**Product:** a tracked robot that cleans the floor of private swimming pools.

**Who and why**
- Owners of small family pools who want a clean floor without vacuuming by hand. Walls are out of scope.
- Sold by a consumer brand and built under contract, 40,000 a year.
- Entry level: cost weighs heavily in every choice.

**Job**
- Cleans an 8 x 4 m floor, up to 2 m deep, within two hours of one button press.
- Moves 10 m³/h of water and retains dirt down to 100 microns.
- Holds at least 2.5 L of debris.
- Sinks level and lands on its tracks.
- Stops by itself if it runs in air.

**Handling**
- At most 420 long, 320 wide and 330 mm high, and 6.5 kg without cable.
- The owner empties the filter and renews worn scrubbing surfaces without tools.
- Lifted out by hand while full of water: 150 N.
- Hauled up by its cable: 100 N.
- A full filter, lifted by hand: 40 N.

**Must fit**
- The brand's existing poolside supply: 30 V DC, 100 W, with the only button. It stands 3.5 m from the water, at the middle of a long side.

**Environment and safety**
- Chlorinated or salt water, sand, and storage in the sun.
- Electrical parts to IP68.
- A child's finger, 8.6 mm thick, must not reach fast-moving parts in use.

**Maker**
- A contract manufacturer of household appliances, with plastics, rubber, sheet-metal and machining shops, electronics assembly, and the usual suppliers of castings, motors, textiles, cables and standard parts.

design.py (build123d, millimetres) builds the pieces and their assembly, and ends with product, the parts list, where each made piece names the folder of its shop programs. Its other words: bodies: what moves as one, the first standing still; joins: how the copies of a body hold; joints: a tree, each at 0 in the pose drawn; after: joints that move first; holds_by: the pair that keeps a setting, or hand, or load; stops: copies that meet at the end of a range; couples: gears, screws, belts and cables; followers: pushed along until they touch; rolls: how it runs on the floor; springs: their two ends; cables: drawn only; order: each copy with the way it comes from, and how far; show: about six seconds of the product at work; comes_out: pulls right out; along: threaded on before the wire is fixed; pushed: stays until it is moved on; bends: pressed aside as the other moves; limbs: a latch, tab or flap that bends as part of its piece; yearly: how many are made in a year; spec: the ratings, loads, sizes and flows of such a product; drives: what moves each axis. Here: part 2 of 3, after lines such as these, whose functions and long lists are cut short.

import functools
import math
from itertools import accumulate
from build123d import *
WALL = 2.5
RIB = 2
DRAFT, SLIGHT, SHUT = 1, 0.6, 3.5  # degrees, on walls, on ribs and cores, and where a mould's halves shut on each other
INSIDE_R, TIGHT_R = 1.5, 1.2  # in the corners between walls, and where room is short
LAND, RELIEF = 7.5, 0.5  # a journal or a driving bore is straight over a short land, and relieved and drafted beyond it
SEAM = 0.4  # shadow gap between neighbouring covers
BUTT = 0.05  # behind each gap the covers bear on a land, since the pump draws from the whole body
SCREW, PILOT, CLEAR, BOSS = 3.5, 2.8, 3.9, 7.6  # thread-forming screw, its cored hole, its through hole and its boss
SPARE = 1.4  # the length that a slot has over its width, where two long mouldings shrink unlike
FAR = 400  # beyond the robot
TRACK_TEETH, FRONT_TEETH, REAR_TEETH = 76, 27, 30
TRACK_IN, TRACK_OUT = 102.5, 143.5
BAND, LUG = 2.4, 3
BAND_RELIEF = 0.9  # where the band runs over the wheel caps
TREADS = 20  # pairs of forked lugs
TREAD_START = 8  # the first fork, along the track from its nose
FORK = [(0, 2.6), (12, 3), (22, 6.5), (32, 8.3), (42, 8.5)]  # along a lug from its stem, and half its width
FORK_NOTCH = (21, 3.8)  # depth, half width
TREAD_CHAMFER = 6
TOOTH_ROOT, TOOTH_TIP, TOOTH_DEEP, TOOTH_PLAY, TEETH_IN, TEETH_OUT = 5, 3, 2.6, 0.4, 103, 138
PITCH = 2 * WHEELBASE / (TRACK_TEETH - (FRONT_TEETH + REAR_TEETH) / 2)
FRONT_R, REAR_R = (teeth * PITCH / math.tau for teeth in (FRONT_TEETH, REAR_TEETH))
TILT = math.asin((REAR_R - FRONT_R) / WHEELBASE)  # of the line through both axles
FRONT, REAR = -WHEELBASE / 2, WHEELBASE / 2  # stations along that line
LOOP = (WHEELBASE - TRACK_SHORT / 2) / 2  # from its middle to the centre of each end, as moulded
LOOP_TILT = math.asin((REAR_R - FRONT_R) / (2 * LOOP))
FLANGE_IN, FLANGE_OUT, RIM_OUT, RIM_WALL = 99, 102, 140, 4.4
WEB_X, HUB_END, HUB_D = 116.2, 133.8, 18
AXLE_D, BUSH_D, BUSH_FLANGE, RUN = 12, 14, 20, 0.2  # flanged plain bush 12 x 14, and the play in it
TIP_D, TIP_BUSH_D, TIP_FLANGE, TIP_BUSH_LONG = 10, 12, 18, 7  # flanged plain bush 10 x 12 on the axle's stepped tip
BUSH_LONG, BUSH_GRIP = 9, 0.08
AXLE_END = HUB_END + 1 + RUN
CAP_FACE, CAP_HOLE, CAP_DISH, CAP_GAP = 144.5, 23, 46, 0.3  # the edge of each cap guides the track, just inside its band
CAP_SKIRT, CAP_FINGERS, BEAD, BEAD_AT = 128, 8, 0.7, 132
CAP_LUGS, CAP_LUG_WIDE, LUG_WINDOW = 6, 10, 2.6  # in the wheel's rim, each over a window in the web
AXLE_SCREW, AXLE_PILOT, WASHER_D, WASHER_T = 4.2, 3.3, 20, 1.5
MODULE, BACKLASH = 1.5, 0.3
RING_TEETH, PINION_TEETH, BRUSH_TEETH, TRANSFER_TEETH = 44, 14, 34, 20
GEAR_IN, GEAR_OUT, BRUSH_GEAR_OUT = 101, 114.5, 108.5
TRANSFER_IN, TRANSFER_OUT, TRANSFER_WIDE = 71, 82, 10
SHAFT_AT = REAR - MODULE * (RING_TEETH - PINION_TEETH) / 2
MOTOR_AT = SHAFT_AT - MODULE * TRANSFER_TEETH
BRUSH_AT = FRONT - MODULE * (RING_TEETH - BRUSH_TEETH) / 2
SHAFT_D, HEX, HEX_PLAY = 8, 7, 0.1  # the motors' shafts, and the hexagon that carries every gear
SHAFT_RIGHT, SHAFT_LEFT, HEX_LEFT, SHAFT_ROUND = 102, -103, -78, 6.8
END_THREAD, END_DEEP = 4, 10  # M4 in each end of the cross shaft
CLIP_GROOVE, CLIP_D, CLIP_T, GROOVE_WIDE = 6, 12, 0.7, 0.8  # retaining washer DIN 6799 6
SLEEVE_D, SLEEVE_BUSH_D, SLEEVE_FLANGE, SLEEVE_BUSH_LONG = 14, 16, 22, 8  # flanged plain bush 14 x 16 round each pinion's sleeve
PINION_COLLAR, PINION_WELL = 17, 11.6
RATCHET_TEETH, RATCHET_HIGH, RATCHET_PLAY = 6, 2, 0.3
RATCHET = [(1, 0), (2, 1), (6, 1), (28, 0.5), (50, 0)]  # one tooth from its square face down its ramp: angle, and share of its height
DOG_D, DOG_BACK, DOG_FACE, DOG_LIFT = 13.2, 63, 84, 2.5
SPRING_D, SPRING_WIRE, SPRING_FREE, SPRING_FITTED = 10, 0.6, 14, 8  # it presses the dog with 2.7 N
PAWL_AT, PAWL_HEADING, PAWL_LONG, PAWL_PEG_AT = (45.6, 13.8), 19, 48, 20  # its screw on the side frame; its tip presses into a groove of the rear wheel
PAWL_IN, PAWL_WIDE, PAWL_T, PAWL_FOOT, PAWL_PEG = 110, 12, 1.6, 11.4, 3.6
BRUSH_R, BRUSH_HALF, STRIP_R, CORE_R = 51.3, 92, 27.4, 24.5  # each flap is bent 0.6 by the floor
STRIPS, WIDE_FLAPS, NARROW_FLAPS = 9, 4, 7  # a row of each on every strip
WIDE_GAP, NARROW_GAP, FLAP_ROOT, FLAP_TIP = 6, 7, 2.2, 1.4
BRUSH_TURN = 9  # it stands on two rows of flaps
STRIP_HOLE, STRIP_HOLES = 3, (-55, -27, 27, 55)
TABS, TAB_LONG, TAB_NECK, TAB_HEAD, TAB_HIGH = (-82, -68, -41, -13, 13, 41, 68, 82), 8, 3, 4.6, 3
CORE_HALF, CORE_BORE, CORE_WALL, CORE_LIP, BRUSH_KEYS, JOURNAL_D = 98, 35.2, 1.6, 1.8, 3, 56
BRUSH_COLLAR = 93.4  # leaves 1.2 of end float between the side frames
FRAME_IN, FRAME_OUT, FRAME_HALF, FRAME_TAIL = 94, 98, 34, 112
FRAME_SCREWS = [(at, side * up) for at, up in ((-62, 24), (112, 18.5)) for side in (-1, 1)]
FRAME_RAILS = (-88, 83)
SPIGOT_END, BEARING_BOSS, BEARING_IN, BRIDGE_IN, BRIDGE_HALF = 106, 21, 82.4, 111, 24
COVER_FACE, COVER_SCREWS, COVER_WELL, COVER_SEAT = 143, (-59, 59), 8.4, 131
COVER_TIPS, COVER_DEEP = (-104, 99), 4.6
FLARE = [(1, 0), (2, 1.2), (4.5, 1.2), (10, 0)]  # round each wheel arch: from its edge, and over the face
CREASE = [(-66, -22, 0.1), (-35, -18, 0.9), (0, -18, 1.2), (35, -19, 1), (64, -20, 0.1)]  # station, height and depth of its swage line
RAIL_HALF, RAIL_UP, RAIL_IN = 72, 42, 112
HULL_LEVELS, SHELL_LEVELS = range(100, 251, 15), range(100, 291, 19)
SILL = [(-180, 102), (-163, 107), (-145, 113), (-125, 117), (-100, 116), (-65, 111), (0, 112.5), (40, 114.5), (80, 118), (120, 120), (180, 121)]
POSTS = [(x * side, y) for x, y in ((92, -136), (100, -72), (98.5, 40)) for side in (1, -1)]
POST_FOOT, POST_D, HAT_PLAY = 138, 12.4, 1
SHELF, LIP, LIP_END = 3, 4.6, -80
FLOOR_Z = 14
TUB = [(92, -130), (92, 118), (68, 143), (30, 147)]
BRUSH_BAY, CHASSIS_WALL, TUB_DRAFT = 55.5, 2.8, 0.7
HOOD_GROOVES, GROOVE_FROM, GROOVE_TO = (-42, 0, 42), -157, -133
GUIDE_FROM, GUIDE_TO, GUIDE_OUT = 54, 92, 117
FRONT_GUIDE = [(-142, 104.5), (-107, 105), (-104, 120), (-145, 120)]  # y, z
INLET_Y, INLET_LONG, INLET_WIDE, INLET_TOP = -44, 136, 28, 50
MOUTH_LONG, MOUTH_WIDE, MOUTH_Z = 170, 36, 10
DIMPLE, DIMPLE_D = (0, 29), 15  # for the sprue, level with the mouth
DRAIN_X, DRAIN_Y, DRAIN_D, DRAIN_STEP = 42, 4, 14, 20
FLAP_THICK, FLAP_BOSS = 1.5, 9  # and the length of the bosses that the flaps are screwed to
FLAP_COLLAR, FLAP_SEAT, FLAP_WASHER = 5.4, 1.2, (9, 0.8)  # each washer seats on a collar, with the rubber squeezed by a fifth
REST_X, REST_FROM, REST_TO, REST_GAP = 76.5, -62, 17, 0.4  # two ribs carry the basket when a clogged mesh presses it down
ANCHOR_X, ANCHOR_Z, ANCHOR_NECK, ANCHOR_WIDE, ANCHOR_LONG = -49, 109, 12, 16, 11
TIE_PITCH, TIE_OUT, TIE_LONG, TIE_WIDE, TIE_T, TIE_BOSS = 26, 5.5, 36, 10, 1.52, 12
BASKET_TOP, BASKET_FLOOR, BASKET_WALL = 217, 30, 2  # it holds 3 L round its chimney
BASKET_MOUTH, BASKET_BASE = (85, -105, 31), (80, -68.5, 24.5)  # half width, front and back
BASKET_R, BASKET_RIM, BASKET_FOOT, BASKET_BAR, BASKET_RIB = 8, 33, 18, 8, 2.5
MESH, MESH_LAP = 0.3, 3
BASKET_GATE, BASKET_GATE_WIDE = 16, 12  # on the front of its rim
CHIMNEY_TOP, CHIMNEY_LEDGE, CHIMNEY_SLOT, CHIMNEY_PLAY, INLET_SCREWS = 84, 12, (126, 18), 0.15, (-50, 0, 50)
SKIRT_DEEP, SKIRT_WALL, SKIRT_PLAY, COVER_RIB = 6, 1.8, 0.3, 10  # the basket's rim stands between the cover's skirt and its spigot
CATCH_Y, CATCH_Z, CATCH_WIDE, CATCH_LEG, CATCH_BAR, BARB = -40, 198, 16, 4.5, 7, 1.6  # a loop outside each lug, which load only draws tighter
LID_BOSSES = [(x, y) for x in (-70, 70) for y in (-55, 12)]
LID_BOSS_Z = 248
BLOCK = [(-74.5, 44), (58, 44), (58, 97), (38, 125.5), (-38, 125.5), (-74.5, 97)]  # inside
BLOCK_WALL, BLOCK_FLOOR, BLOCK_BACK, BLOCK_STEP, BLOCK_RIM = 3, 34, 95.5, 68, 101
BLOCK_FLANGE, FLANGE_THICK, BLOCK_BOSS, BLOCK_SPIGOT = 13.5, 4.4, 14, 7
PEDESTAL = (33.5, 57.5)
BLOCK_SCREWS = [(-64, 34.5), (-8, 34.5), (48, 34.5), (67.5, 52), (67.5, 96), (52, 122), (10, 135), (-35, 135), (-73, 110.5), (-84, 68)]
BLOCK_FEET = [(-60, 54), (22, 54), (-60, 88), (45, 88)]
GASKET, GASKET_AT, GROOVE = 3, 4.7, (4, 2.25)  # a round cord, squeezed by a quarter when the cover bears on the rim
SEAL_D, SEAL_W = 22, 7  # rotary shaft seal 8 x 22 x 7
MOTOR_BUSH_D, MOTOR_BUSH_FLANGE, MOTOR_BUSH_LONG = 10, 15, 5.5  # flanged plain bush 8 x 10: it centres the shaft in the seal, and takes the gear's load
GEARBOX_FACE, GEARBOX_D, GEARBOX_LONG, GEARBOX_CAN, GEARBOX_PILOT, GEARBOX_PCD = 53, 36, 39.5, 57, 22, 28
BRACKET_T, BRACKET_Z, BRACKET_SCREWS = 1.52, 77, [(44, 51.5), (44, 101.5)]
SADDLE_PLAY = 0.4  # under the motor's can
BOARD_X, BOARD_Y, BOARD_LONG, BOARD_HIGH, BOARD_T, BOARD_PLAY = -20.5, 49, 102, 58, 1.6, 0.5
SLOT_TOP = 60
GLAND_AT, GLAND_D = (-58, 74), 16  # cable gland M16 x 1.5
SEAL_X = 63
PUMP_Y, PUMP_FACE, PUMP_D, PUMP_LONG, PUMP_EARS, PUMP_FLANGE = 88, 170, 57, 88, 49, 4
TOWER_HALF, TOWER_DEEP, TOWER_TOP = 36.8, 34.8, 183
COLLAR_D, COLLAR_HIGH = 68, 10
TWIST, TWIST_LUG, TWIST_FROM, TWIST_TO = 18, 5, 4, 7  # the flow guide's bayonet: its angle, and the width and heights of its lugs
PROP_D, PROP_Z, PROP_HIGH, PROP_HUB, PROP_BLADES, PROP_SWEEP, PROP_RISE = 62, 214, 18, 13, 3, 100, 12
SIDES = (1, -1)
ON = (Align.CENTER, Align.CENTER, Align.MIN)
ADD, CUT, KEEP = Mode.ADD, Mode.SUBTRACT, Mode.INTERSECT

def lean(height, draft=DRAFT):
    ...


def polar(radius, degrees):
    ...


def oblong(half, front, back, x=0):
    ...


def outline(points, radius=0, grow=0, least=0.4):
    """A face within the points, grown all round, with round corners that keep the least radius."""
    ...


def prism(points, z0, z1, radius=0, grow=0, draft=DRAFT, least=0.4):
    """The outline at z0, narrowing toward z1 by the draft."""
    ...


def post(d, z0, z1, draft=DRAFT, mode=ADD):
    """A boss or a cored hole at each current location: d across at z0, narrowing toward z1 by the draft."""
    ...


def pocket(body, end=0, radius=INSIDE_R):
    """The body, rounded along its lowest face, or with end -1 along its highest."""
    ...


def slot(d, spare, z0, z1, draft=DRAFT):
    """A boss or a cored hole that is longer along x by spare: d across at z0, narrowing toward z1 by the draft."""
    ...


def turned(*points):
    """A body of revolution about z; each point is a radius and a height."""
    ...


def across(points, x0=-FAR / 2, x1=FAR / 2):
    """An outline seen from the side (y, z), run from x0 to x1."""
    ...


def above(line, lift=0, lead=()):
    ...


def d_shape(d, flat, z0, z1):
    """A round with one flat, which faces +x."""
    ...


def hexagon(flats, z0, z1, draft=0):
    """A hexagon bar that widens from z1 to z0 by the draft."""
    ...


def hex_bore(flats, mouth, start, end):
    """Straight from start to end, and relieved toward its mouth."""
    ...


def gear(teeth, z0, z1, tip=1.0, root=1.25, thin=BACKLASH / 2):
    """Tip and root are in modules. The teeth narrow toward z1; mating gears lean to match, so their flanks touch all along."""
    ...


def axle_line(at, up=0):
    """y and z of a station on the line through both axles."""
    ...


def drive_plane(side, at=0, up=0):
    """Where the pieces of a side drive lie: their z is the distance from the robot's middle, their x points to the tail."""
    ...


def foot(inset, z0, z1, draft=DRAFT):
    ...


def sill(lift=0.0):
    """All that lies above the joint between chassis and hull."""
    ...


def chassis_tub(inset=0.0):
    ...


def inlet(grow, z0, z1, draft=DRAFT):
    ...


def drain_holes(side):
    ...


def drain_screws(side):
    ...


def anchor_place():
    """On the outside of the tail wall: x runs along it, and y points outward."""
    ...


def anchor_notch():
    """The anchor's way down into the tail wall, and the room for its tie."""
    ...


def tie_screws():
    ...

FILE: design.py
def make_chassis():
    floor, low, high = FLOOR_Z + CHASSIS_WALL, HULL_LEVELS[0] - 5, POST_FOOT - RIB
    with BuildPart() as hollow:  # under the shelf, within its lip
        add([foot(WALL + 0.6, low - 1, high), across([(LIP_END - 20, low), (FAR, low), (FAR, high), (LIP_END + 60, high)])])
        add(sill(-SHELF), mode=CUT)
        add(chassis_tub(), mode=CUT)
        fillet(hollow.edges(Select.NEW).filter_by(lambda edge: edge.center().Z > HULL_LEVELS[0]).sort_by(SortBy.LENGTH)[-2:], INSIDE_R)
    with BuildPart() as shelf:  # carries the hull, and hoods the brush and the tracks
        add(foot(0.4, high, low))
        add(above(SILL, -LIP) + across(FRONT_GUIDE), mode=KEEP)
        add(hollow.part, mode=CUT)
    with BuildPart() as bosses:
        with Locations(*POSTS):
            post(BOSS, high, low, -DRAFT)
        add(sill(-SHELF / 2), mode=KEEP)
    with BuildPart() as guides:  # keep each track's upper run down, ahead of its rear wheel
        for side in (1, -1):
            add(prism(oblong(13, GUIDE_FROM, GUIDE_TO, side * (GUIDE_OUT - 13)), high, low, 5))
        add(above(SILL, -SHELF + 0.3) - above(SILL, -0.4), mode=KEEP)
    with BuildPart() as room:  # the duct stands in it
        add(chassis_tub(CHASSIS_WALL))
        add(inlet(WALL, floor, INLET_TOP), mode=CUT)
        fillet(room.faces().sort_by(Axis.Z)[0].inner_wires()[0].edges(), INSIDE_R)
        add(foot(0.7, POST_FOOT, 0, TUB_DRAFT), mode=KEEP)
    with BuildPart() as chassis:
        add(chassis_tub())
        add(shelf.part)
        add(sill(-BUTT), mode=CUT)
        add(guides.part)
        add(room.part, mode=CUT)
        add(bosses.part)
        with Locations(*POSTS):
            post(PILOT, high, high - 15, SLIGHT, CUT)
            post(BOSS - 2 * RIB + 0.6, low, high - 15, SLIGHT, CUT)
        with BuildPart(mode=Mode.PRIVATE) as grooves:
            for x in HOOD_GROOVES:
                add(prism(oblong(1, GROOVE_FROM, GROOVE_TO, x), low, high, 0.6, draft=-DRAFT))
            add(sill(-1.6), mode=KEEP)
        add(grooves.part, mode=CUT)
        # Suction mouth, duct, drains, and seats of the motor block and the basket
        mouth = oblong(MOUTH_LONG / 2, INLET_Y - MOUTH_WIDE / 2, INLET_Y + MOUTH_WIDE / 2)
        add(prism(mouth, FLOOR_Z, MOUTH_Z, 4, RIB) - prism(mouth, MOUTH_Z, FLOOR_Z, 4))
        with Locations(DIMPLE):
            post(DIMPLE_D, FLOOR_Z, MOUTH_Z, 20)
            post(DIMPLE_D - 2 * RIB, floor, MOUTH_Z + WALL, 20, CUT)
        add(inlet(0, FLOOR_Z, INLET_TOP), mode=CUT)
        with Locations(*drain_holes(1), *drain_holes(-1)):
            post(DRAIN_D, FLOOR_Z, floor, 0, CUT)
        with Locations(*drain_screws(1), *drain_screws(-1)):
            post(BOSS, floor, FLOOR_Z + FLAP_BOSS)
            post(FLAP_COLLAR, FLOOR_Z, FLOOR_Z - FLAP_SEAT)
            post(PILOT, FLOOR_Z - FLAP_SEAT, FLOOR_Z + FLAP_BOSS, SLIGHT, CUT)
        with Locations(*BLOCK_FEET):
            post(BOSS + 2 * RIB, floor, floor + 3)
            post(BOSS + 0.3, floor, floor + 3, -DRAFT, CUT)
            add(prism(oblong(BOSS / 2 + 0.3, -BOSS, 0), floor, floor + 3, draft=-DRAFT), mode=CUT)
            post(CLEAR, FLOOR_Z, floor, 0, CUT)
        for side in (1, -1):
            add(prism(oblong(RIB / 2, REST_FROM, REST_TO, side * REST_X), floor, BASKET_FLOOR - REST_GAP, draft=SLIGHT))
        add(anchor_notch(), mode=CUT)
        with Locations(anchor_place() * Pos(0, 0, ANCHOR_NECK / 2)):  # two ribbed bosses for the tie
            add([prism(oblong(1.2, -1, y, x), 0, -TIE_BOSS) for x, y in tie_screws()])
            with Locations(*tie_screws()):
                post(BOSS, 0, -TIE_BOSS)
                post(PILOT, 0, -TIE_BOSS, SLIGHT, CUT)
        for side in (1, -1):  # spigots for the side frames, and the cross shaft's way out
            with Locations(*(drive_plane(side, at, up).location for at, up in FRAME_SCREWS)):
                post(BOSS, SPIGOT_END, TUB[0][0] - WALL, -DRAFT)
                post(PILOT, SPIGOT_END, TUB[0][0] - 1, SLIGHT, CUT)
            with Locations(drive_plane(side, SHAFT_AT).location):
                post(BEARING_BOSS + SEAM, FRAME_IN, BEARING_IN - 4, 0, CUT)
    return chassis.part


def make_drain_flap():
    with BuildPart() as flap:
        with BuildSketch():
            with Locations((0, -4)):
                RectangleRounded(2 * DRAIN_STEP + DRAIN_D + 10, 2 * DRAIN_D + 4, 4)
            with Locations(*((k * DRAIN_STEP, -DRAIN_D) for k in (-1, 1))):
                Circle((FLAP_COLLAR + RUN) / 2, mode=CUT)
        extrude(amount=FLAP_THICK)
    return flap.part


# ======== Side drives

def bridge(inset=0.0):
    """The bracket that reaches over the brush pinion and carries the front wheel."""
    with BuildSketch() as plan:
        with Locations((BRUSH_AT, 0)):
            Circle(JOURNAL_D / 2 + 3.6 - inset)
        with Locations((FRONT + 14, 0)):
            Rectangle(52 - 2 * inset, 2 * (BRIDGE_HALF - inset), mode=KEEP)
    return plan.face()


def brush_bore():
    """The bearing of the brush's journal, and the room for its pinion under the bridge."""
    mouth = JOURNAL_D / 2 + RUN + 0.05
    neck = mouth - lean(FRAME_OUT - FRAME_IN, SLIGHT)
    return Pos(BRUSH_AT, 0) * turned((0, FRAME_IN), (mouth, FRAME_IN), (neck, FRAME_OUT), (neck - lean(BRIDGE_IN - FRAME_OUT, SHUT), BRIDGE_IN), (0, BRIDGE_IN))


def pawl_peg():
    return tuple(Vector(PAWL_AT) - Vector(polar(PAWL_PEG_AT, PAWL_HEADING)))[:2]


def make_side_frame():
    collar, floor = WEB_X - 1, SPIGOT_END + WALL
    with BuildPart() as frame:
        with BuildSketch(Plane.XY.offset(FRAME_IN)):
            SlotCenterPoint(((BRUSH_AT + FRAME_TAIL) / 2, 0), (FRAME_TAIL, 0), 2 * FRAME_HALF)
        extrude(amount=FRAME_OUT - FRAME_IN, taper=DRAFT)
        for side in (1, -1):
            edges = sorted((side * (FRAME_HALF - RIB), side * (FRAME_HALF - RIB - WALL)))
            add(prism(oblong((FRAME_RAILS[1] - FRAME_RAILS[0]) / 2, *edges, sum(FRAME_RAILS) / 2), FRAME_OUT, floor))
        extrude(Pos(0, 0, FRAME_OUT) * bridge(), amount=collar - FRAME_OUT, taper=DRAFT)
        with Locations((REAR, 0)):
            post(BUSH_FLANGE - 2, FRAME_OUT, collar)
        roots = frame.faces().filter_by(Plane.XY).sort_by(Axis.Z)[1].inner_wires()
        fillet([edge for root in roots for edge in root.edges()], TIGHT_R)
        add(brush_bore(), mode=CUT)
        with Locations((REAR, 0)):
            post(BUSH_FLANGE - 2 - 2 * WALL, FRAME_IN, collar - 3, mode=CUT)
        with Locations((FRONT, 0), (REAR, 0)):  # each axle has a straight land for either bush
            root, tip = (AXLE_D - RUN) / 2, (TIP_D - RUN) / 2
            add(turned((0, collar), (root, collar), (root, collar + LAND), (tip, AXLE_END - LAND), (tip, AXLE_END), (0, AXLE_END)))
            chamfer(frame.edges().group_by(Axis.Z)[-1], 0.6)
            post(AXLE_PILOT, AXLE_END, BRIDGE_IN, SLIGHT, CUT)
        with Locations((SHAFT_AT, 0)):
            post(BEARING_BOSS, FRAME_IN, BEARING_IN)
            post(SLEEVE_BUSH_D - BUSH_GRIP, BEARING_IN, FRAME_OUT, 0, CUT)
            post(SLEEVE_BUSH_D + RUN, FRAME_OUT - LAND, BEARING_IN, -DRAFT, CUT)
        with Locations(*FRAME_SCREWS[2:]):  # the rear sockets locate the frame, beside the cross shaft
            post(BOSS + 2 * RIB, FRAME_OUT, floor)
            post(BOSS + 0.3, SPIGOT_END, FRAME_IN, -DRAFT, CUT)
            post(CLEAR, SPIGOT_END, floor, 0, CUT)
        with Locations(*FRAME_SCREWS[:2]):  # the front ones are slots, which only keep it level
            add(slot(BOSS + 2 * RIB, SPARE, FRAME_OUT, floor))
            add([slot(BOSS + 0.3, SPARE, SPIGOT_END, FRAME_IN, -DRAFT), slot(CLEAR, SPARE, SPIGOT_END, floor, 0)], mode=CUT)
        with Locations(*((at, 0) for at in COVER_SCREWS)):
            post(BOSS + 0.4, COVER_SEAT - WALL, FRAME_OUT, -DRAFT)
            post(PILOT, COVER_SEAT - WALL, COVER_SEAT - 16, SLIGHT, CUT)
            post(PILOT + 2, FRAME_IN, COVER_SEAT - 16, mode=CUT)
        with Locations(PAWL_AT, pawl_peg()):  # seats of the pawl, used on the left
            post(BOSS, PAWL_IN, FRAME_OUT, -DRAFT)
        with Locations(PAWL_AT):
            post(PILOT, PAWL_IN, FRAME_OUT - 1, SLIGHT, CUT)
        with Locations(pawl_peg()):
            post(PAWL_PEG, PAWL_IN, PAWL_IN + 3)
            post(PILOT + 1, FRAME_IN, PAWL_IN - WALL, mode=CUT)
    return frame.part


def make_holding_pawl():
    """A cup for its screw, at the origin, and a leaf along +x that clicks over the wheel's grooves going forward."""
    half, out = PAWL_FOOT / 2, PAWL_IN + PAWL_WIDE
    cup = oblong(PAWL_PEG_AT / 2 + half, -half, half, -PAWL_PEG_AT / 2)
    with BuildPart() as pawl:
        add(prism(cup, PAWL_IN, out, 4, draft=SLIGHT))
        add(prism(oblong(PAWL_LONG / 2, -PAWL_T / 2, PAWL_T / 2, PAWL_LONG / 2), PAWL_IN, out, draft=SLIGHT))
        add(prism(cup, PAWL_IN + PAWL_T, out, 4, -PAWL_T, -SLIGHT), mode=CUT)
        post(CLEAR - 0.2, PAWL_IN, out, 0, CUT)
        with Locations((-PAWL_PEG_AT, 0)):
            post(PAWL_PEG + 0.1, PAWL_IN, out, 0, CUT)
    return pawl.part


def cover_plan(inset=0.0):
    half = lambda at: (FRONT_R + REAR_R - BAND) / 2 + at * math.tan(TILT) - 0.8 - inset
    front, rear = COVER_TIPS[0] + inset, COVER_TIPS[1] - inset
    with BuildSketch() as plan:
        Polygon((front, -half(front)), (rear, -half(rear)), (rear, half(rear)), (front, half(front)), align=None)
        for at, radius in ((FRONT, FRONT_R), (REAR, REAR_R)):
            with Locations((at, 0)):
                Circle(radius + inset, mode=CUT)
    return plan.face()


def flares(face, inset):
    """The raised bands round both wheel arches, standing on the face given."""
    with BuildPart() as bands:
        for at, radius in ((FRONT, FRONT_R), (REAR, REAR_R)):
            section = [(radius + out, face + up) for out, up in FLARE]
            add(Pos(at, 0) * turned(*section, (section[-1][0], face - 0.5), (section[0][0], face - 0.5)))
        ends = ((face - 0.5, inset - 0.1), (face + 2, inset + 0.4))
        add(Solid.make_loft([(Pos(0, 0, z) * cover_plan(by)).outer_wire() for z, by in ends], ruled=True), mode=KEEP)
    return bands.part


def side_cover(side):
    back, inside = COVER_FACE - COVER_DEEP, COVER_FACE - 2.8
    with BuildPart() as cover:
        add(Solid.make_loft([(Pos(0, 0, z) * cover_plan(inset)).outer_wire() for z, inset in ((back, 0), (COVER_FACE - 1, 0.1), (COVER_FACE, 1))], ruled=True))
        extrude(Pos(0, 0, back) * cover_plan(RIB), amount=inside - back, dir=(0, 0, 1), mode=CUT)
        swage = lambda up, deep: [(up - 8, COVER_FACE + 0.2), (up, COVER_FACE - deep), (up + 40, COVER_FACE + 0.2), (up, COVER_FACE + 3)]
        add(Solid.make_loft([Wire.make_polygon([(at, side * v, z) for v, z in swage(up, deep)]) for at, up, deep in CREASE]), mode=CUT)
        add(flares(COVER_FACE, 1.2))
        add(flares(inside, RIB + 0.5), mode=CUT)
        for up in (RAIL_UP, -RAIL_UP):  # rails behind the track's runs
            add(prism(oblong(RAIL_HALF, up - 0.9, up + 0.9), inside, RAIL_IN, draft=SLIGHT))
        with Locations(*((at, 0) for at in COVER_SCREWS)):
            post(COVER_WELL + 2 * RIB, inside, COVER_SEAT - WALL)
            post(COVER_WELL, COVER_FACE, COVER_SEAT, mode=CUT)
            post(CLEAR, COVER_SEAT, COVER_SEAT - WALL, 0, CUT)
    return cover.part


def make_right_side_cover():
    return side_cover(1)


def make_left_side_cover():
    return side_cover(-1)


def rim_bore(radius, z):
    """Inner radius of a wheel's rim, on the side of its cap."""
    return radius - BAND / 2 - RIM_WALL + lean(z - WEB_X, 0.7)


def lug_window(radius):
    """The way from the back of a wheel, through its web, to the underside of the lug on +x."""
    bore, wider = rim_bore(radius, BEAD_AT), lean(BEAD_AT - FLANGE_IN, SLIGHT)
    inner = bore - LUG_WINDOW - lean(BEAD_AT - WEB_X, SHUT)
    band = turned((inner - wider / 2, FLANGE_IN), (bore + wider, FLANGE_IN), (bore, BEAD_AT), (bore - LUG_WINDOW, BEAD_AT), (inner, WEB_X))
    return band & prism(oblong(radius / 2, -CAP_LUG_WIDE / 2, CAP_LUG_WIDE / 2, radius), BEAD_AT, FLANGE_IN, draft=-SHUT)


def wheel(radius, teeth):
    crest, ring_in, ring_tip = radius - BAND / 2, GEAR_IN + 0.5, MODULE * (RING_TEETH / 2 - 1.1)
    ring_out, narrow = MODULE * (RING_TEETH / 2 + 2.8), lean(RIM_OUT - FLANGE_OUT, SLIGHT)
    seat, tip_seat, middle = (BUSH_D - BUSH_GRIP) / 2, (TIP_BUSH_D - BUSH_GRIP) / 2, (WEB_X + HUB_END) / 2
    bore = lambda z, less=0: (rim_bore(radius, z) - less, z)
    lugs = turned(bore(BEAD_AT, -0.5), bore(BEAD_AT + 3, -0.5), bore(BEAD_AT + 3), bore(BEAD_AT + 1, BEAD), bore(BEAD_AT, BEAD))
    back, front = [(ring_out + 0.2, WEB_X), (crest - RIM_WALL + 0.1, WEB_X)], [bore(WEB_X + WALL), (HUB_D / 2 + 0.7, WEB_X + WALL)]  # the web's corners
    with BuildPart() as part:
        with BuildSketch(Plane.XZ) as section:
            Polygon((seat, WEB_X), (ring_tip, WEB_X), (ring_tip, ring_in), (ring_out, ring_in), *back,
                    (crest - RIM_WALL + 0.4, FLANGE_IN), (crest + BAND, FLANGE_IN), (crest + BAND - 0.04, FLANGE_OUT),
                    (crest, FLANGE_OUT), (crest - narrow, RIM_OUT), bore(RIM_OUT), *front, (HUB_D / 2, HUB_END),
                    (tip_seat, HUB_END), (tip_seat, middle + 0.4), (seat, middle - 0.6), align=None)
            fillet([section.vertices().sort_by_distance((r, z, 0))[0] for r, z in (back[0], front[1])], TIGHT_R)
        revolve(axis=Axis.Z)
        add(gear(RING_TEETH, ring_in, WEB_X, 1.25, 0.9, -BACKLASH / 2), mode=CUT)
        with PolarLocations(0, CAP_LUGS):  # that the cap snaps behind
            add(lugs & prism(oblong(radius / 2, -CAP_LUG_WIDE / 2, CAP_LUG_WIDE / 2, radius), BEAD_AT, RIM_OUT))
            add(lug_window(radius), mode=CUT)
        floor, mouth = TOOTH_TIP / 2 + TOOTH_PLAY, TOOTH_ROOT / 2 + TOOTH_PLAY + 0.5
        groove = lambda z, by: Wire.make_polygon([(r - by, v * (half + by), z) for r, half, v in ((crest - TOOTH_DEEP - 0.2, floor, -1), (crest + 1, mouth, -1), (crest + 1, mouth, 1), (crest - TOOTH_DEEP - 0.2, floor, 1))])
        with PolarLocations(0, teeth, 180):  # for the track's teeth
            add(Solid.make_loft([groove(FLANGE_OUT, 0), groove(RIM_OUT, narrow)], ruled=True), mode=CUT)
    return part.part


def make_front_wheel():
    return wheel(FRONT_R, FRONT_TEETH)


def make_rear_wheel():
    return wheel(REAR_R, REAR_TEETH)


def cap_skirt(radius):
    """The outside of a cap's skirt from its root to its tip, with the bead that snaps into the wheel."""
    neck, bead = rim_bore(radius, BEAD_AT) - BEAD - 0.1, rim_bore(radius, BEAD_AT - 2) - 0.1
    return [(neck + 0.1, RIM_OUT), (neck, BEAD_AT - 0.1), (bead, BEAD_AT - 0.1), (bead, BEAD_AT - 1), (neck - 0.2, CAP_SKIRT)]


def wheel_cap(radius):
    edge, hole, back, skirt = radius - BAND / 2 - 0.9, CAP_HOLE / 2, CAP_FACE - RIB, cap_skirt(radius)[1][0]
    with BuildPart() as cap:
        with BuildSketch(Plane.XZ) as section:
            with BuildLine():
                Polyline((hole - 0.4, HUB_END - 1), (hole, CAP_FACE - 2.5), (CAP_DISH / 2, CAP_FACE))
                ThreePointArc((CAP_DISH / 2, CAP_FACE), ((CAP_DISH / 2 + edge) / 2, CAP_FACE - 0.2), (edge - 4, CAP_FACE - 1))
                Polyline((edge - 4, CAP_FACE - 1), (edge - 3, CAP_FACE - 0.5), (edge - 0.3, CAP_FACE - 0.5), (radius - BAND / 2 - CAP_GAP, RIM_OUT), *cap_skirt(radius),
                         (skirt - 1.4, CAP_SKIRT), (skirt - 1.7, back - 1), (CAP_DISH / 2, back),
                         (hole + 1.5, back - 2.2), (hole + 1.2, HUB_END - 1), (hole - 0.4, HUB_END - 1))
            make_face()
            fillet([section.vertices().sort_by_distance((r, z, 0))[0] for r, z in ((hole, CAP_FACE - 2.5), (edge - 0.3, CAP_FACE - 0.5))], 1.5)
        revolve(axis=Axis.Z)
        with PolarLocations(0, CAP_FINGERS):  # slits that let the skirt spring
            add(prism(oblong(4, -2, 2, skirt), CAP_SKIRT, RIM_OUT), mode=CUT)
    return cap.part


def make_front_cap():
    return wheel_cap(FRONT_R)


def make_rear_cap():
    return wheel_cap(REAR_R)


def on_track(s, out=0.0):
    """The point s along the track's pitch line, clockwise from its nose, and out from it; and the way that is out."""
    run, nose = 2 * LOOP * math.cos(LOOP_TILT), FRONT_R * (math.pi / 2 - LOOP_TILT)
    loop = 2 * (run + nose + REAR_R * (math.pi / 2 + LOOP_TILT))
    s = (s / (TRACK_TEETH * PITCH) % 1) * loop
    side, s = (1, s) if s <= loop / 2 else (-1, loop - s)
    if s < nose + run:
        centre, radius, angle, along = -LOOP, FRONT_R, math.pi - min(s, nose) / FRONT_R, max(s - nose, 0)
    else:
        centre, radius, angle, along = LOOP, REAR_R, math.pi / 2 + LOOP_TILT - (s - nose - run) / REAR_R, 0
    way = Vector(math.cos(angle), side * math.sin(angle))
    return Vector(centre + along * math.cos(LOOP_TILT), side * along * math.sin(LOOP_TILT)) + way * (radius + out), way


def track_line(out, z):
    """The loop that lies out from the pitch line."""
    spot = lambda at, radius, side: (at - (radius + out) * math.sin(LOOP_TILT), side * (radius + out) * math.cos(LOOP_TILT), z)
    a, b, c, d = spot(-LOOP, FRONT_R, 1), spot(LOOP, REAR_R, 1), spot(LOOP, REAR_R, -1), spot(-LOOP, FRONT_R, -1)
    return Wire([Edge.make_line(a, b), Edge.make_three_point_arc(b, (LOOP + REAR_R + out, 0, z), c), Edge.make_line(c, d), Edge.make_three_point_arc(d, (-LOOP - FRONT_R - out, 0, z), a)])


def track_band(*steps):
    return Solid.make_loft([track_line(out, z) for out, z in steps], ruled=True)


def tread_lug():
    """A forked lug as seen from outside; its stem points to -y."""
    length, (deep, half) = FORK[-1][0], FORK_NOTCH
    with BuildPart() as lug:
        with BuildSketch():
            with BuildLine():
                edges = [Spline([(side * wide, along - length / 2) for along, wide in FORK]) for side in (1, -1)]
                for end in (0, 1):
                    Line(edges[0] @ end, edges[1] @ end)
            make_face()
            with Locations((0, length / 2)):
                Ellipse(half + 0.6, deep, mode=CUT)
        extrude(amount=LUG + 1, both=True)
    return lug.part


def make_track():  # drawn as moulded, so that each end lies 2.5 inside the wheel that stretches it
    middle, back, lug = (TRACK_IN + TRACK_OUT) / 2, BAND / 2, tread_lug()
    with BuildPart() as tread:
        for k in range(2 * TREADS):
            at, way = on_track(TREAD_START + k * TRACK_TEETH * PITCH / (2 * TREADS), back + 1)
            add(Plane(at + Vector(0, 0, middle), x_dir=Vector(-way.Y, way.X) * (-1) ** k, z_dir=way) * lug)
        add(track_band((back + LUG - 1, TRACK_IN), (back + LUG, TRACK_IN + 2), (back + LUG, TRACK_OUT - TREAD_CHAMFER), (back + 0.3, TRACK_OUT)), mode=KEEP)
    with BuildPart() as track:
        add(track_band((back, TRACK_IN), (back, TRACK_OUT)))
        add(tread.part)
        add(track_band((-back, TRACK_IN), (-back, TEETH_OUT + 0.5), (BAND_RELIEF - back, RIM_OUT - 0.5), (BAND_RELIEF - back, TRACK_OUT)), mode=CUT)
        with BuildSketch(Plane.XY.offset(TEETH_IN)):
            for k in range(TRACK_TEETH):
                corners = ((-TOOTH_ROOT / 2 - 0.25, 0.5), (-TOOTH_TIP / 2, -TOOTH_DEEP), (TOOTH_TIP / 2, -TOOTH_DEEP), (TOOTH_ROOT / 2 + 0.25, 0.5))
                Polygon(*(tuple(on_track(k * PITCH + s, out - back)[0])[:2] for s, out in corners), align=None)
        extrude(amount=TEETH_OUT - TEETH_IN, dir=(0, 0, 1))
    return track.part


# ======== Transmission

def clip_grooves():
    """Where each retaining washer's groove starts: one behind the transfer gear, one behind the clutch's spring."""
    return TRANSFER_IN - RUN - GROOVE_WIDE, SPRING_FITTED - DOG_BACK


def make_cross_shaft():
    bevel = lambda z, way: [(HEX / 2 - 0.4, z), (HEX / 2 + 0.8, z + way * 1.2)]
    with BuildPart() as shaft:
        add(hexagon(HEX, SHAFT_LEFT, SHAFT_RIGHT))
        add(turned((0, SHAFT_LEFT), (SHAFT_ROUND / 2 - 0.4, SHAFT_LEFT), (SHAFT_ROUND / 2, SHAFT_LEFT + 0.4), (SHAFT_ROUND / 2, HEX_LEFT), (HEX / 2 + 0.8, HEX_LEFT + 0.9),
                   *bevel(SHAFT_RIGHT, -1)[::-1], (0, SHAFT_RIGHT)), mode=KEEP)
        for z in clip_grooves():
            add(Pos(0, 0, z) * flat_ring(CLIP_GROOVE, CLIP_D, GROOVE_WIDE), mode=CUT)
        for end, way in ((SHAFT_RIGHT, -1), (SHAFT_LEFT, 1)):
            post(END_THREAD, end, end + way * END_DEEP, 0, CUT)
            post(END_THREAD - 0.7, end, end + way * (END_DEEP + 3), 0, CUT)
    return shaft.part


def make_transfer_gear():
    """Its web stands proud of the teeth, as a thrust face for the side frame's boss. The motor's copy is turned over."""
    face, rim = TRANSFER_IN + TRANSFER_WIDE, MODULE * (TRANSFER_TEETH / 2 - 1.25) - WALL
    with BuildPart() as wheel_:
        add(gear(TRANSFER_TEETH, face, TRANSFER_IN, thin=BACKLASH / 6))
        post(BEARING_BOSS, face, TRANSFER_OUT)
        post(2 * rim, TRANSFER_IN, TRANSFER_OUT - 3, mode=CUT)
        post(SHAFT_D + 2 * WALL, TRANSFER_IN, TRANSFER_OUT - 3, -DRAFT)
        add(hexagon(HEX + HEX_PLAY, TRANSFER_IN, TRANSFER_OUT), mode=CUT)
    return wheel_.part


def pinion(inner, shoulder, floor):
    """A wheel pinion with the sleeve that it runs on, and a well for the shaft's screw."""
    with BuildPart() as part:
        add(gear(PINION_TEETH, GEAR_IN, GEAR_OUT))
        post(SLEEVE_D - RUN, GEAR_IN, shoulder - LAND, 0)
        post(DOG_D, inner, shoulder - LAND, -DRAFT)
        post(PINION_WELL, floor, GEAR_OUT, -DRAFT, CUT)
    return part.part


def make_drive_pinion():
    """Its collar and the transfer gear locate the cross shaft, both on the right side frame."""
    collar = FRAME_OUT + 1 + RUN
    with BuildPart() as part:
        add(pinion(TRANSFER_OUT, collar, SHAFT_RIGHT + RIB))
        post(PINION_COLLAR, GEAR_IN, collar)
        add(hex_bore(HEX + HEX_PLAY, TRANSFER_OUT, SHAFT_RIGHT - LAND, SHAFT_RIGHT), mode=CUT)
        post(END_THREAD + 0.4, SHAFT_RIGHT, GEAR_OUT, 0, CUT)
    return part.part


def ratchet():
    """Saw teeth that stand on z = 0."""
    inner, outer = SHAFT_ROUND / 2 - 1, DOG_D / 2 + 1
    section = lambda angle, high: Wire.make_polygon([(*polar(r, angle), z) for r, z in ((inner, -1), (outer, -1), (outer, high), (inner, high))])
    with BuildPart() as teeth:
        with PolarLocations(0, RATCHET_TEETH):
            add(Solid.make_loft([section(angle, share * RATCHET_HIGH) for angle, share in RATCHET], ruled=True))
        post(DOG_D, -1, RATCHET_HIGH, 3 * DRAFT, KEEP)
    return teeth.part


def make_clutch_pinion():
    """It has no collar: it floats 2 mm either way in the left bush, which takes up the chassis's width."""
    face = DOG_FACE + RATCHET_HIGH + RATCHET_PLAY
    with BuildPart() as part:
        add(pinion(face, GEAR_IN, -SHAFT_LEFT))
        add(Location((0, 0, face), (180, 0, 0)) * ratchet())
        post(SHAFT_ROUND + RUN, DOG_FACE, GEAR_OUT, 0, CUT)
        post(SHAFT_ROUND + RELIEF, -SHAFT_LEFT - LAND, DOG_FACE, -DRAFT, CUT)
    return part.part


def make_clutch_dog():
    """It slides on the hexagon. Its skirt shrouds the spring, and meets the clip at the end of its lift."""
    skirt = DOG_BACK - SPRING_FITTED + DOG_LIFT
    with BuildPart() as dog:
        post(DOG_D, DOG_FACE - 1, skirt, 0.7)
        post(DOG_D, DOG_FACE - 1, DOG_FACE, 3 * DRAFT)
        add(Pos(0, 0, DOG_FACE) * ratchet())
        post(SPRING_D + RUN, DOG_BACK, skirt, -DRAFT, CUT)
        add(hex_bore(HEX + RUN, DOG_FACE + RATCHET_HIGH, DOG_BACK + 2 * LAND, DOG_BACK), mode=CUT)
    return dog.part


# ======== Brush

def flaps(count, gap):
    """Where each flap of a row starts, and its width."""
    wide = (2 * BRUSH_HALF - (count - 1) * gap) / count
    return [(-BRUSH_HALF + k * (wide + gap), wide) for k in range(count)]

def make_brush_strip():
    """It lies along z, over +x."""
    half, catch = 180 / STRIPS, math.sqrt((CORE_R - CORE_LIP) ** 2 - (TAB_HEAD / 2) ** 2)
    tab = [(CORE_R + 1, TAB_NECK / 2), (catch, TAB_NECK / 2), (catch, TAB_HEAD / 2), (catch - 0.6, TAB_HEAD / 2), (catch - TAB_HIGH, 1)]
    with BuildPart() as strip:
        with BuildSketch(Plane.XZ.rotated((0, 0, 0.1 - half))):
            with Locations(((CORE_R + STRIP_R) / 2, 0)):
                Rectangle(STRIP_R - CORE_R, 2 * BRUSH_HALF)
        revolve(axis=Axis.Z, revolution_arc=2 * half - 0.2)
        for way, count, gap in ((-1, WIDE_FLAPS, WIDE_GAP), (1, NARROW_FLAPS, NARROW_GAP)):
            for start, wide in flaps(count, gap):
                with BuildSketch(Plane.XY.offset(start)):
                    with PolarLocations(0, 1, way * half / 2):
                        Polygon((STRIP_R - 1, -FLAP_ROOT / 2), (BRUSH_R, -FLAP_TIP / 2), (BRUSH_R, FLAP_TIP / 2), (STRIP_R - 1, FLAP_ROOT / 2), align=None)
                extrude(amount=wide)
        with BuildSketch(*(Plane.XY.offset(z) for z in TABS)):  # pressed into the core's groove by thumb, and pulled out by hand
            Polygon(*tab, *((x, -y) for x, y in reversed(tab)), align=None)
        extrude(amount=TAB_LONG / 2, both=True)
        with Locations(*((0, 0, z) for z in STRIP_HOLES)):
            with PolarLocations(STRIP_R - 1, 3, -half, 2 * half, endpoint=True):
                Cylinder(STRIP_HOLE / 2, 6, rotation=(0, 90, 0), mode=CUT)
    return strip.part


def core_section():
    """A tube with a T-shaped rib between each two grooves; one groove opens toward +x."""
    with BuildSketch() as section:
        Circle(CORE_R)
        Circle(CORE_R - CORE_LIP, mode=CUT)
        with PolarLocations(CORE_R, STRIPS):
            Rectangle(3 * CORE_LIP, TAB_NECK + RUN, mode=CUT)
        with PolarLocations((CORE_BORE / 2 + CORE_R) / 2, STRIPS, 180 / STRIPS):
            Rectangle(CORE_R - CORE_BORE / 2 - CORE_LIP, CORE_WALL)
        Circle(CORE_BORE / 2 + CORE_WALL)
        Circle(CORE_BORE / 2, mode=CUT)
    return section.face()


def make_brush_core():
    with BuildPart() as core:
        extrude(core_section(), amount=CORE_HALF, both=True)
    return core.part


def brush_end():
    """Each end of the brush is a socket for the core, with keys for its grooves, and a journal with a collar outside."""
    socket, journal, collar, face = CORE_R + RUN / 2, JOURNAL_D / 2, BRUSH_HALF + RUN, GEAR_IN - 0.5
    ledge = CORE_BORE / 2 + CORE_WALL + 1
    with BuildPart() as end:
        with BuildSketch(Plane.XZ):
            Polygon((ledge, CORE_HALF), (socket, CORE_HALF), (socket + 0.1, collar + 0.6), (socket + 0.6, collar), (journal + 2, collar),
                    (journal + 2, BRUSH_COLLAR), (journal, BRUSH_COLLAR), (journal - 0.06, FRAME_OUT), (journal - 0.3, face), (ledge, face), align=None)
        revolve(axis=Axis.Z)
        with PolarLocations(0, BRUSH_KEYS):
            add(prism(oblong((journal - ledge) / 2 - 1, -TAB_NECK / 2, TAB_NECK / 2, (journal + ledge) / 2), CORE_HALF, collar + 0.6, draft=SLIGHT))
    return end.part


def make_brush_journal():
    return brush_end()


def make_brush_pinion():
    with BuildPart() as part:
        add(brush_end())
        add(gear(BRUSH_TEETH, GEAR_IN - 0.5, BRUSH_GEAR_OUT).rotate(Axis.Z, -BRUSH_TURN))
        post(CORE_BORE + 2 * CORE_WALL + 2, GEAR_IN - 0.5, BRUSH_GEAR_OUT, -DRAFT, CUT)
    return part.part


# ======== Filter

def basket_at(z, inset=0.0):
    """Half width, front and back of the basket at a height."""
    share = (z - BASKET_FLOOR) / (BASKET_TOP - BASKET_FLOOR)
    return tuple(low + (high - low) * share + way * inset for low, high, way in zip(BASKET_BASE, BASKET_MOUTH, (-1, 1, -1)))


def basket_body(inset, z0, z1):
    return Solid.make_loft([(Pos(0, 0, z) * outline(oblong(*basket_at(z)), BASKET_R, -inset)).outer_wire() for z in (z0, z1)], ruled=True)


def pane(side_wall, margin):
    """Corners of the meshed field in a side wall (y, z) or an end wall (x, z)."""
    low, high = BASKET_FLOOR + BASKET_FOOT - margin, BASKET_TOP - BASKET_RIM + margin
    edge = BASKET_R + MESH_LAP + 1 - margin
    span = lambda z: basket_at(z, edge)[1:] if side_wall else (-basket_at(z, edge)[0], basket_at(z, edge)[0])
    return [(span(low)[0], low), (span(low)[1], low), (span(high)[1], high), (span(high)[0], high)]


def pane_middle(side_wall):
    """Where the two bars of a wall cross."""
    return tuple(Face(Wire.make_polygon(pane(side_wall, 0))).center())[:2]


def windows(side_wall):
    """The four openings of a wall."""
    with BuildSketch(Plane.YZ if side_wall else Plane.XZ) as field:
        Polygon(*pane(side_wall, 0), align=None)
        with Locations(pane_middle(side_wall)):
            Rectangle(FAR, BASKET_BAR, mode=CUT)
            Rectangle(BASKET_BAR, FAR, mode=CUT)
        fillet(field.vertices(), 3)
    return field.sketch


def bar_ribs(side_wall):
    """A cross of ribs outside the bars of two walls."""
    with BuildPart() as ribs:
        with BuildSketch(Plane.YZ if side_wall else Plane.XZ):
            with Locations(pane_middle(side_wall)):
                Rectangle(FAR, BASKET_RIB)
                Rectangle(BASKET_RIB, FAR)
            Polygon(*pane(side_wall, MESH_LAP), align=None, mode=KEEP)
        extrude(amount=FAR / 2, both=True)
        add(basket_body(-BASKET_RIB, BASKET_FLOOR, BASKET_TOP) - basket_body(BASKET_WALL / 2, BASKET_FLOOR, BASKET_TOP), mode=KEEP)
    return ribs.part


def chimney(grow, z0, z1):
    """It slips over the chassis's duct."""
    return inlet(WALL + CHIMNEY_PLAY - lean(z0 - FLOOR_Z - CHASSIS_WALL) + grow, z0, z1)


def loop_face(z):
    """Where the inside of the cover's skirt and loops lies in x."""
    return BASKET_MOUTH[0] + SKIRT_PLAY + lean(BASKET_TOP - z, SLIGHT)


def inlet_screws():
    return [(x, INLET_Y - INLET_WIDE / 2 + 1.5) for x in INLET_SCREWS]


def make_filter_basket():
    floor = BASKET_FLOOR + BASKET_WALL
    with BuildPart() as basket:
        add(basket_body(0, BASKET_FLOOR, BASKET_TOP))
        add(basket_body(BASKET_WALL, floor, BASKET_TOP), mode=CUT)
        for side_wall in (True, False):
            extrude(windows(side_wall), amount=FAR / 2, both=True, mode=CUT)
            add(bar_ribs(side_wall))
        add(meshes(), mode=CUT)  # it is moulded round the four panels
        wall, tip = basket_at(CATCH_Z)[0] - 0.5, loop_face(CATCH_Z) + BARB
        for side in SIDES:  # lugs for the cover's loops, each with a ramp above
            with BuildSketch(Plane.XZ.offset(-CATCH_Y)):
                Polygon(*[(side * x, CATCH_Z + z) for x, z in ((wall, 0), (tip, 0), (tip, 1), (wall, 9))][::side], align=None)
            extrude(amount=CATCH_WIDE / 2 - 0.5, both=True)
        add(chimney(BASKET_WALL, BASKET_FLOOR + 1, CHIMNEY_TOP))
        add(chimney(0, BASKET_FLOOR, CHIMNEY_TOP - BASKET_WALL), mode=CUT)
        front = INLET_Y - INLET_WIDE / 2 - WALL + CHIMNEY_LEDGE
        add(prism(oblong(CHIMNEY_SLOT[0] / 2, front, front + CHIMNEY_SLOT[1]), CHIMNEY_TOP - 3, CHIMNEY_TOP, 4), mode=CUT)
        with Locations(*inlet_screws()):
            post(BOSS, CHIMNEY_TOP - BASKET_WALL, CHIMNEY_TOP - FLAP_BOSS)
            post(FLAP_COLLAR, CHIMNEY_TOP, CHIMNEY_TOP + FLAP_SEAT)
            post(PILOT, CHIMNEY_TOP + FLAP_SEAT, CHIMNEY_TOP - FLAP_BOSS, SLIGHT, CUT)
    return basket.part


def wall_plane(wall):
    """Where a panel lies, flush with the inside of the "right", "left", "front" or "back" wall: origin on its lower edge, where y or x is 0."""
    low, high = (basket_at(z, BASKET_WALL) for z in (BASKET_FLOOR + BASKET_FOOT - MESH_LAP, BASKET_TOP))
    spot = lambda size, z: Vector(*{"right": (size[0], 0), "left": (-size[0], 0), "front": (0, size[1]), "back": (0, size[2])}[wall], z)
    origin = spot(low, BASKET_FLOOR + BASKET_FOOT - MESH_LAP)
    along = Vector(0, 1, 0) if wall in ("right", "left") else Vector(1, 0, 0)
    plane = Plane(origin, x_dir=along, z_dir=along.cross(spot(high, BASKET_TOP) - origin))
    return plane.offset(0 if wall in ("right", "front") else -MESH)


def mesh_panel(side_wall):
    corners = pane(side_wall, MESH_LAP)
    with BuildPart() as mesh:
        with BuildSketch() as blank:
            Polygon(*((u, (z - corners[0][1]) * (1 if side_wall else 1.02)) for u, z in corners), align=None)
            fillet(blank.vertices(), 3)
        extrude(amount=MESH)
    return mesh.part


def make_side_mesh():
    return mesh_panel(True)


def make_end_mesh():
    return mesh_panel(False)


def meshes():
    return [wall_plane(wall).location * mesh_panel(wall in ("right", "left")) for wall in ("right", "left", "front", "back")]


def make_inlet_flap():
    with BuildPart() as flap:
        with BuildSketch():
            with Locations((0, INLET_Y)):
                RectangleRounded(INLET_LONG + 2, INLET_WIDE + 9, 4)
            with Locations(*inlet_screws()):
                Circle((FLAP_COLLAR + RUN) / 2, mode=CUT)
        extrude(amount=FLAP_THICK)
    return flap.part


def catch_window(side):
    """The opening of a loop, which runs on up through the cover's edge."""
    x = side * (loop_face(CATCH_Z) + 3.9)
    return prism(oblong(4, CATCH_Y - CATCH_WIDE / 2, CATCH_Y + CATCH_WIDE / 2, x), CATCH_Z, BASKET_TOP + 2 * WALL, draft=-SHUT)


def gate_notch():
    """A gap in the cover's skirt and edge, clear of the scar that the basket's gate leaves on its rim."""
    front = BASKET_MOUTH[1]
    return prism(oblong(BASKET_GATE_WIDE / 2 + 2, front - 2 * WALL, front + 0.3, BASKET_GATE), BASKET_TOP - SKIRT_DEEP, BASKET_TOP + 2 * WALL, draft=-SHUT)


def make_filter_cover():
    face, mouth, edge, bar = BASKET_TOP + WALL, oblong(*BASKET_MOUTH), BASKET_TOP - SKIRT_DEEP, CATCH_Z - CATCH_BAR
    half, front, back = basket_at(BASKET_TOP, BASKET_WALL + 1.5)
    loop = [(loop_face(z) + out, z) for z, out in ((BASKET_TOP, 0), (CATCH_Z - 2, 0), (bar, 1), (bar, SKIRT_WALL + 1), (CATCH_Z - 2, SKIRT_WALL), (BASKET_TOP, SKIRT_WALL))]
    with BuildPart() as cover:
        add(prism(mouth, BASKET_TOP, face, BASKET_R, SKIRT_PLAY + SKIRT_WALL))
        add(prism(mouth, BASKET_TOP, edge, BASKET_R, SKIRT_PLAY + SKIRT_WALL, -SLIGHT) - prism(mouth, BASKET_TOP, edge, BASKET_R, SKIRT_PLAY, -SLIGHT))
        add(basket_body(BASKET_WALL + SKIRT_PLAY, edge, BASKET_TOP) - prism(mouth, BASKET_TOP, edge, BASKET_R, -BASKET_WALL - 3, -DRAFT))
        for y in (front + 12, LID_BOSSES[0][1] + 8, LID_BOSSES[1][1] - 8):
            add(prism(oblong(half, y - 0.9, y + 0.9), BASKET_TOP, BASKET_TOP - COVER_RIB, draft=SLIGHT))
        for side in SIDES:
            add(prism(oblong(0.9, front + 12, back, side * (LID_BOSSES[-1][0] - 8)), BASKET_TOP, BASKET_TOP - COVER_RIB, draft=SLIGHT))
            legs = prism(oblong(FAR / 2, CATCH_Y - CATCH_WIDE / 2 - CATCH_LEG, CATCH_Y + CATCH_WIDE / 2 + CATCH_LEG), BASKET_TOP, bar, draft=SLIGHT)
            add(legs & Solid.extrude(Face(Wire.make_polygon([(side * x, -FAR / 2, z) for x, z in loop])), (0, FAR, 0)))  # a fingertip under its flared bar frees it
            add(catch_window(side), mode=CUT)
        add(gate_notch(), mode=CUT)
        with Locations(*LID_BOSSES):
            post(POST_D, LID_BOSS_Z, face, -DRAFT)
            post(POST_D - 2 * RIB, LID_BOSS_Z - RIB, BASKET_TOP, -DRAFT, CUT)
            post(CLEAR, LID_BOSS_Z, LID_BOSS_Z - RIB, 0, CUT)
    return cover.part


# ======== Motor block

MOUTH = lean(BLOCK_RIM - BLOCK_FLOOR)  # how much wider the tub is at its rim


def tub_body(grow):
    """The tub's room, or its outside when grown by the wall: stepped over the cross shaft and under the bracket."""
    (left, front), (right, _) = BLOCK[:2]
    well = [BLOCK[0], (PEDESTAL[0], front), PEDESTAL, (right, PEDESTAL[1]), (right, BLOCK_BACK), (left, BLOCK_BACK)]
    with BuildPart() as body:
        for plan, level in ((well, BLOCK_FLOOR), (BLOCK, BLOCK_STEP)):
            add(pocket(prism(plan, level - grow, BLOCK_RIM, 5, grow - lean(grow) + lean(level - BLOCK_FLOOR), -DRAFT), 0, INSIDE_R + grow))
    return body.part


def motor_room():
    return drive_plane(1, MOTOR_AT) * Solid.make_cylinder(GEARBOX_D / 2 + SADDLE_PLAY, FAR, Plane.XY.offset(-FAR / 2))


def make_motor_tub():
    wall, left, right = BLOCK[1][0], BOARD_X - BOARD_LONG / 2, BOARD_X + BOARD_LONG / 2
    mouth, (wide, deep), rim = SEAL_X + SEAL_W + 0.3, GROOVE, outline(BLOCK, 5, RIB).outer_wire()
    with BuildPart() as tub:
        add(tub_body(BLOCK_WALL))
        add(prism(BLOCK, BLOCK_RIM, BLOCK_RIM - FLANGE_THICK, 5, BLOCK_FLANGE))
        fillet([edge for edge in tub.edges(Select.NEW) if edge.center().Z < BLOCK_RIM - 1], INSIDE_R)
        for spot in BLOCK_SCREWS:  # each boss is tied to the wall by a gusset
            way = rim.closest_points(spot)[0] - Vector(spot)
            with Locations(Plane(spot, x_dir=way).location):
                post(BOSS, BLOCK_RIM - 1, BLOCK_RIM - BLOCK_BOSS)
                add(prism(oblong(way.length / 2, -1.1, 1.1, way.length / 2), BLOCK_RIM - 1, BLOCK_RIM - BLOCK_BOSS))
                post(PILOT, BLOCK_RIM, BLOCK_RIM - BLOCK_BOSS, SLIGHT, CUT)
        add(prism(BLOCK, BLOCK_RIM, BLOCK_RIM - deep, 5, GASKET_AT + wide / 2) - prism(BLOCK, BLOCK_RIM - deep, BLOCK_RIM, 5, GASKET_AT - wide / 2), mode=CUT)
        with Locations(drive_plane(1, MOTOR_AT).location):
            post(SEAL_D + 2 * WALL, mouth, wall + 1, -DRAFT)
        add(tub_body(0), mode=CUT)
        with Locations(drive_plane(1, MOTOR_AT).location):  # one stepped pin forms the seats of seal and bush
            post(SEAL_D, SEAL_X, mouth, 0, CUT)
            post(MOTOR_BUSH_FLANGE + SEAM, SEAL_X - 1, SEAL_X, 0, CUT)
            post(MOTOR_BUSH_D - BUSH_GRIP, wall - 1, SEAL_X, 0, CUT)
        with Locations(*BLOCK_FEET):
            post(BOSS, FLOOR_Z + CHASSIS_WALL, BLOCK_FLOOR - BLOCK_WALL, -DRAFT)
            post(PILOT, FLOOR_Z, BLOCK_FLOOR - BLOCK_WALL, SLIGHT, CUT)
        with Locations(*BRACKET_SCREWS):
            post(BOSS - 0.4, BRACKET_Z, BLOCK_STEP, -DRAFT)
            post(PILOT, BRACKET_Z, BLOCK_STEP, SLIGHT, CUT)
        for end, way in ((left, -1), (right, 1)):  # slots for the board
            add(prism(oblong(3.6, BOARD_Y - 2.4, BOARD_Y + BOARD_T + 2.4, end + way * 0.6), BLOCK_FLOOR, SLOT_TOP, draft=SLIGHT))
        add(prism(oblong(BOARD_LONG / 2, BOARD_Y, BOARD_Y + BOARD_T, BOARD_X), BLOCK_FLOOR, SLOT_TOP, 0, 0.1, -0.55), mode=CUT)
        y, z = axle_line(MOTOR_AT)
        saddle = prism(oblong(1.1, y - 14, y + 14, GEARBOX_FACE - GEARBOX_LONG - GEARBOX_CAN / 2), BLOCK_FLOOR, z - 12)
        add(saddle - motor_room())
    return tub.part


def make_block_gasket():
    path = (Pos(0, 0, BLOCK_RIM - GROOVE[1] + GASKET / 2) * outline(BLOCK, 5, GASKET_AT)).outer_wire()
    with BuildPart() as gasket:
        with BuildSketch(Plane(path @ 0, z_dir=path % 0)):
            Circle(GASKET / 2)
        sweep(path=path)
    return gasket.part


def tower(inset, z0, z1):
    return prism(oblong(TOWER_HALF, PUMP_Y - TOWER_DEEP, PUMP_Y + TOWER_DEEP), z1, z0, 9, -inset, -0.7)


def pump_ears():
    return [(x * PUMP_EARS / 2, PUMP_Y + y * PUMP_EARS / 2) for x in (1, -1) for y in (1, -1)]


def make_motor_cover():
    face, ceiling, spigot, tip = BLOCK_RIM + BLOCK_WALL, TOWER_TOP - BLOCK_WALL, MOUTH - 0.4, BLOCK_RIM - BLOCK_SPIGOT
    with BuildPart() as moat:  # between the collar and the seal's boss
        post(COLLAR_D - 2 * BLOCK_WALL, TOWER_TOP, TOWER_TOP + COLLAR_HIGH, -DRAFT)
        post(SEAL_D + 2 * WALL, TOWER_TOP + SEAL_W + 0.3, TOWER_TOP, -DRAFT, CUT)
    with BuildPart() as cover:
        add(prism(BLOCK, BLOCK_RIM, face, 5, BLOCK_FLANGE))
        add(prism(BLOCK, BLOCK_RIM, tip, 5, spigot))  # locates it, and stiffens its flange
        add(pocket(prism(BLOCK, BLOCK_RIM, tip, 5, spigot - RIB, -DRAFT), -1, RIB / 2), mode=CUT)
        add(tower(0, face - 1, TOWER_TOP))
        fillet(cover.edges(Select.NEW), INSIDE_R)
        add(pocket(tower(BLOCK_WALL, tip, ceiling), -1), mode=CUT)
        for x in (BOARD_X - BOARD_LONG / 2 + 12, BOARD_X + BOARD_LONG / 2 - 12):  # keep the board in its slots, without bearing on it
            add(prism(oblong(1, BOARD_Y - 2, BOARD_Y + 3.5, x), BLOCK_RIM, BLOCK_FLOOR + BOARD_HIGH + BOARD_PLAY))
        with Locations(*BLOCK_SCREWS):
            post(CLEAR, BLOCK_RIM, face, 0, CUT)
        with Locations(GLAND_AT):
            post(GLAND_D + 0.2, BLOCK_RIM, face, 0, CUT)
        with Locations(*pump_ears()):
            post(BOSS - 0.4, PUMP_FACE, ceiling, -DRAFT)
            post(PILOT, PUMP_FACE, ceiling, SLIGHT, CUT)
        with Locations((0, PUMP_Y)):
            post(COLLAR_D, TOWER_TOP, TOWER_TOP + COLLAR_HIGH, SLIGHT)
            with PolarLocations(0, 2):
                add(prism(oblong(WALL - 0.5, -TWIST_LUG / 2, TWIST_LUG / 2, COLLAR_D / 2 + 0.4), TOWER_TOP + TWIST_FROM, TOWER_TOP + TWIST_TO))
            add(pocket(moat.part), mode=CUT)
            post(SEAL_D, TOWER_TOP, TOWER_TOP + COLLAR_HIGH, 0, CUT)
            post(GEARBOX_PILOT + 2 * RIB, PUMP_FACE, ceiling, -DRAFT)
            post(GEARBOX_PILOT + 0.2, PUMP_FACE, ceiling, SLIGHT, CUT)
            post(SHAFT_D + 1, ceiling, TOWER_TOP, 0, CUT)
    return cover.part


def gearbox_holes():
    return [polar(GEARBOX_PCD / 2, 45 + 90 * k) for k in range(4)]


def make_motor_bracket():
    """Origin on the motor's axis, in the face of its gearbox; the flange lies over the motor, toward -z."""
    reach, half, depth, t = BRACKET_Z - axle_line(MOTOR_AT)[1], GEARBOX_D / 2 - 1, GEARBOX_FACE - BRACKET_SCREWS[0][0], BRACKET_T
    ears = abs(BRACKET_SCREWS[0][1] - BRACKET_SCREWS[1][1]) / 2
    with BuildPart() as bracket:
        with BuildSketch(Plane.YZ) as section:
            Polygon((-half, 0), (reach, 0), (reach, -depth - 6), (reach + t, -depth - 6), (reach + t, t), (-half, t), align=None)
            fillet(section.vertices().sort_by_distance((reach, 0, 0))[0], t)
            fillet(section.vertices().sort_by_distance((reach + t, t, 0))[0], 2 * t)
        extrude(amount=half, both=True)
        with BuildSketch(Plane.XZ.offset(-reach)):
            with Locations((0, -depth - 0.5)):
                RectangleRounded(2 * ears + 10, 11, 2)
                Rectangle(2 * half, 11)
            with Locations((ears, -depth), (-ears, -depth)):
                Circle(CLEAR / 2, mode=CUT)
        extrude(amount=-t)
        post(GEARBOX_PILOT + 0.1, 0, t, 0, CUT)
        with Locations(*gearbox_holes()[::2]):
            post(3.2, 0, t, 0, CUT)
    return bracket.part


def make_control_board():
    with BuildPart() as board:
        Box(BOARD_LONG, BOARD_HIGH, BOARD_T, align=ON)
    return board.part


# ======== Pump

def d_bore(d, flat, z0, z1):
    """The seat for a shaft's flat: snug at z1, and wider toward z0 by the draft."""
    more = 2 * lean(z1 - z0, SLIGHT)
    ends = [d_shape(d + by, flat + by, z, z + 1).faces().sort_by(Axis.Z)[0] for z, by in ((z0, more), (z1, 0))]
    return Solid.make_loft([end.outer_wire() for end in ends], ruled=True)


def blade(lower=1.0, upper=1.0, past=0.0):
    """One blade, from lower under its middle face to upper over it; it reaches so far past its tip, and twice as far below."""
    rims = []
    for share, reach in ((0, 0.86), (0.15, 0.97), (0.35, 1), (0.6, 1), (0.82, 0.97), (1, 0.84)):
        angle, z = share * PROP_SWEEP, 3 + PROP_RISE * share
        down = Vector(*polar((2 * share - 1) * lean(1, SHUT), angle + 90), -1)  # both ends have draft
        inner, outer, toe = (Vector(*polar(radius, angle), z) for radius in (PROP_HUB / 2 - 1.5, PROP_D / 2 * reach + past, PROP_D / 2 * reach + 2 * past))
        rims.append(Wire.make_polygon([inner + down * lower, toe + down * lower, outer - down * upper, inner - down * upper]))
    return Solid.make_loft(rims)
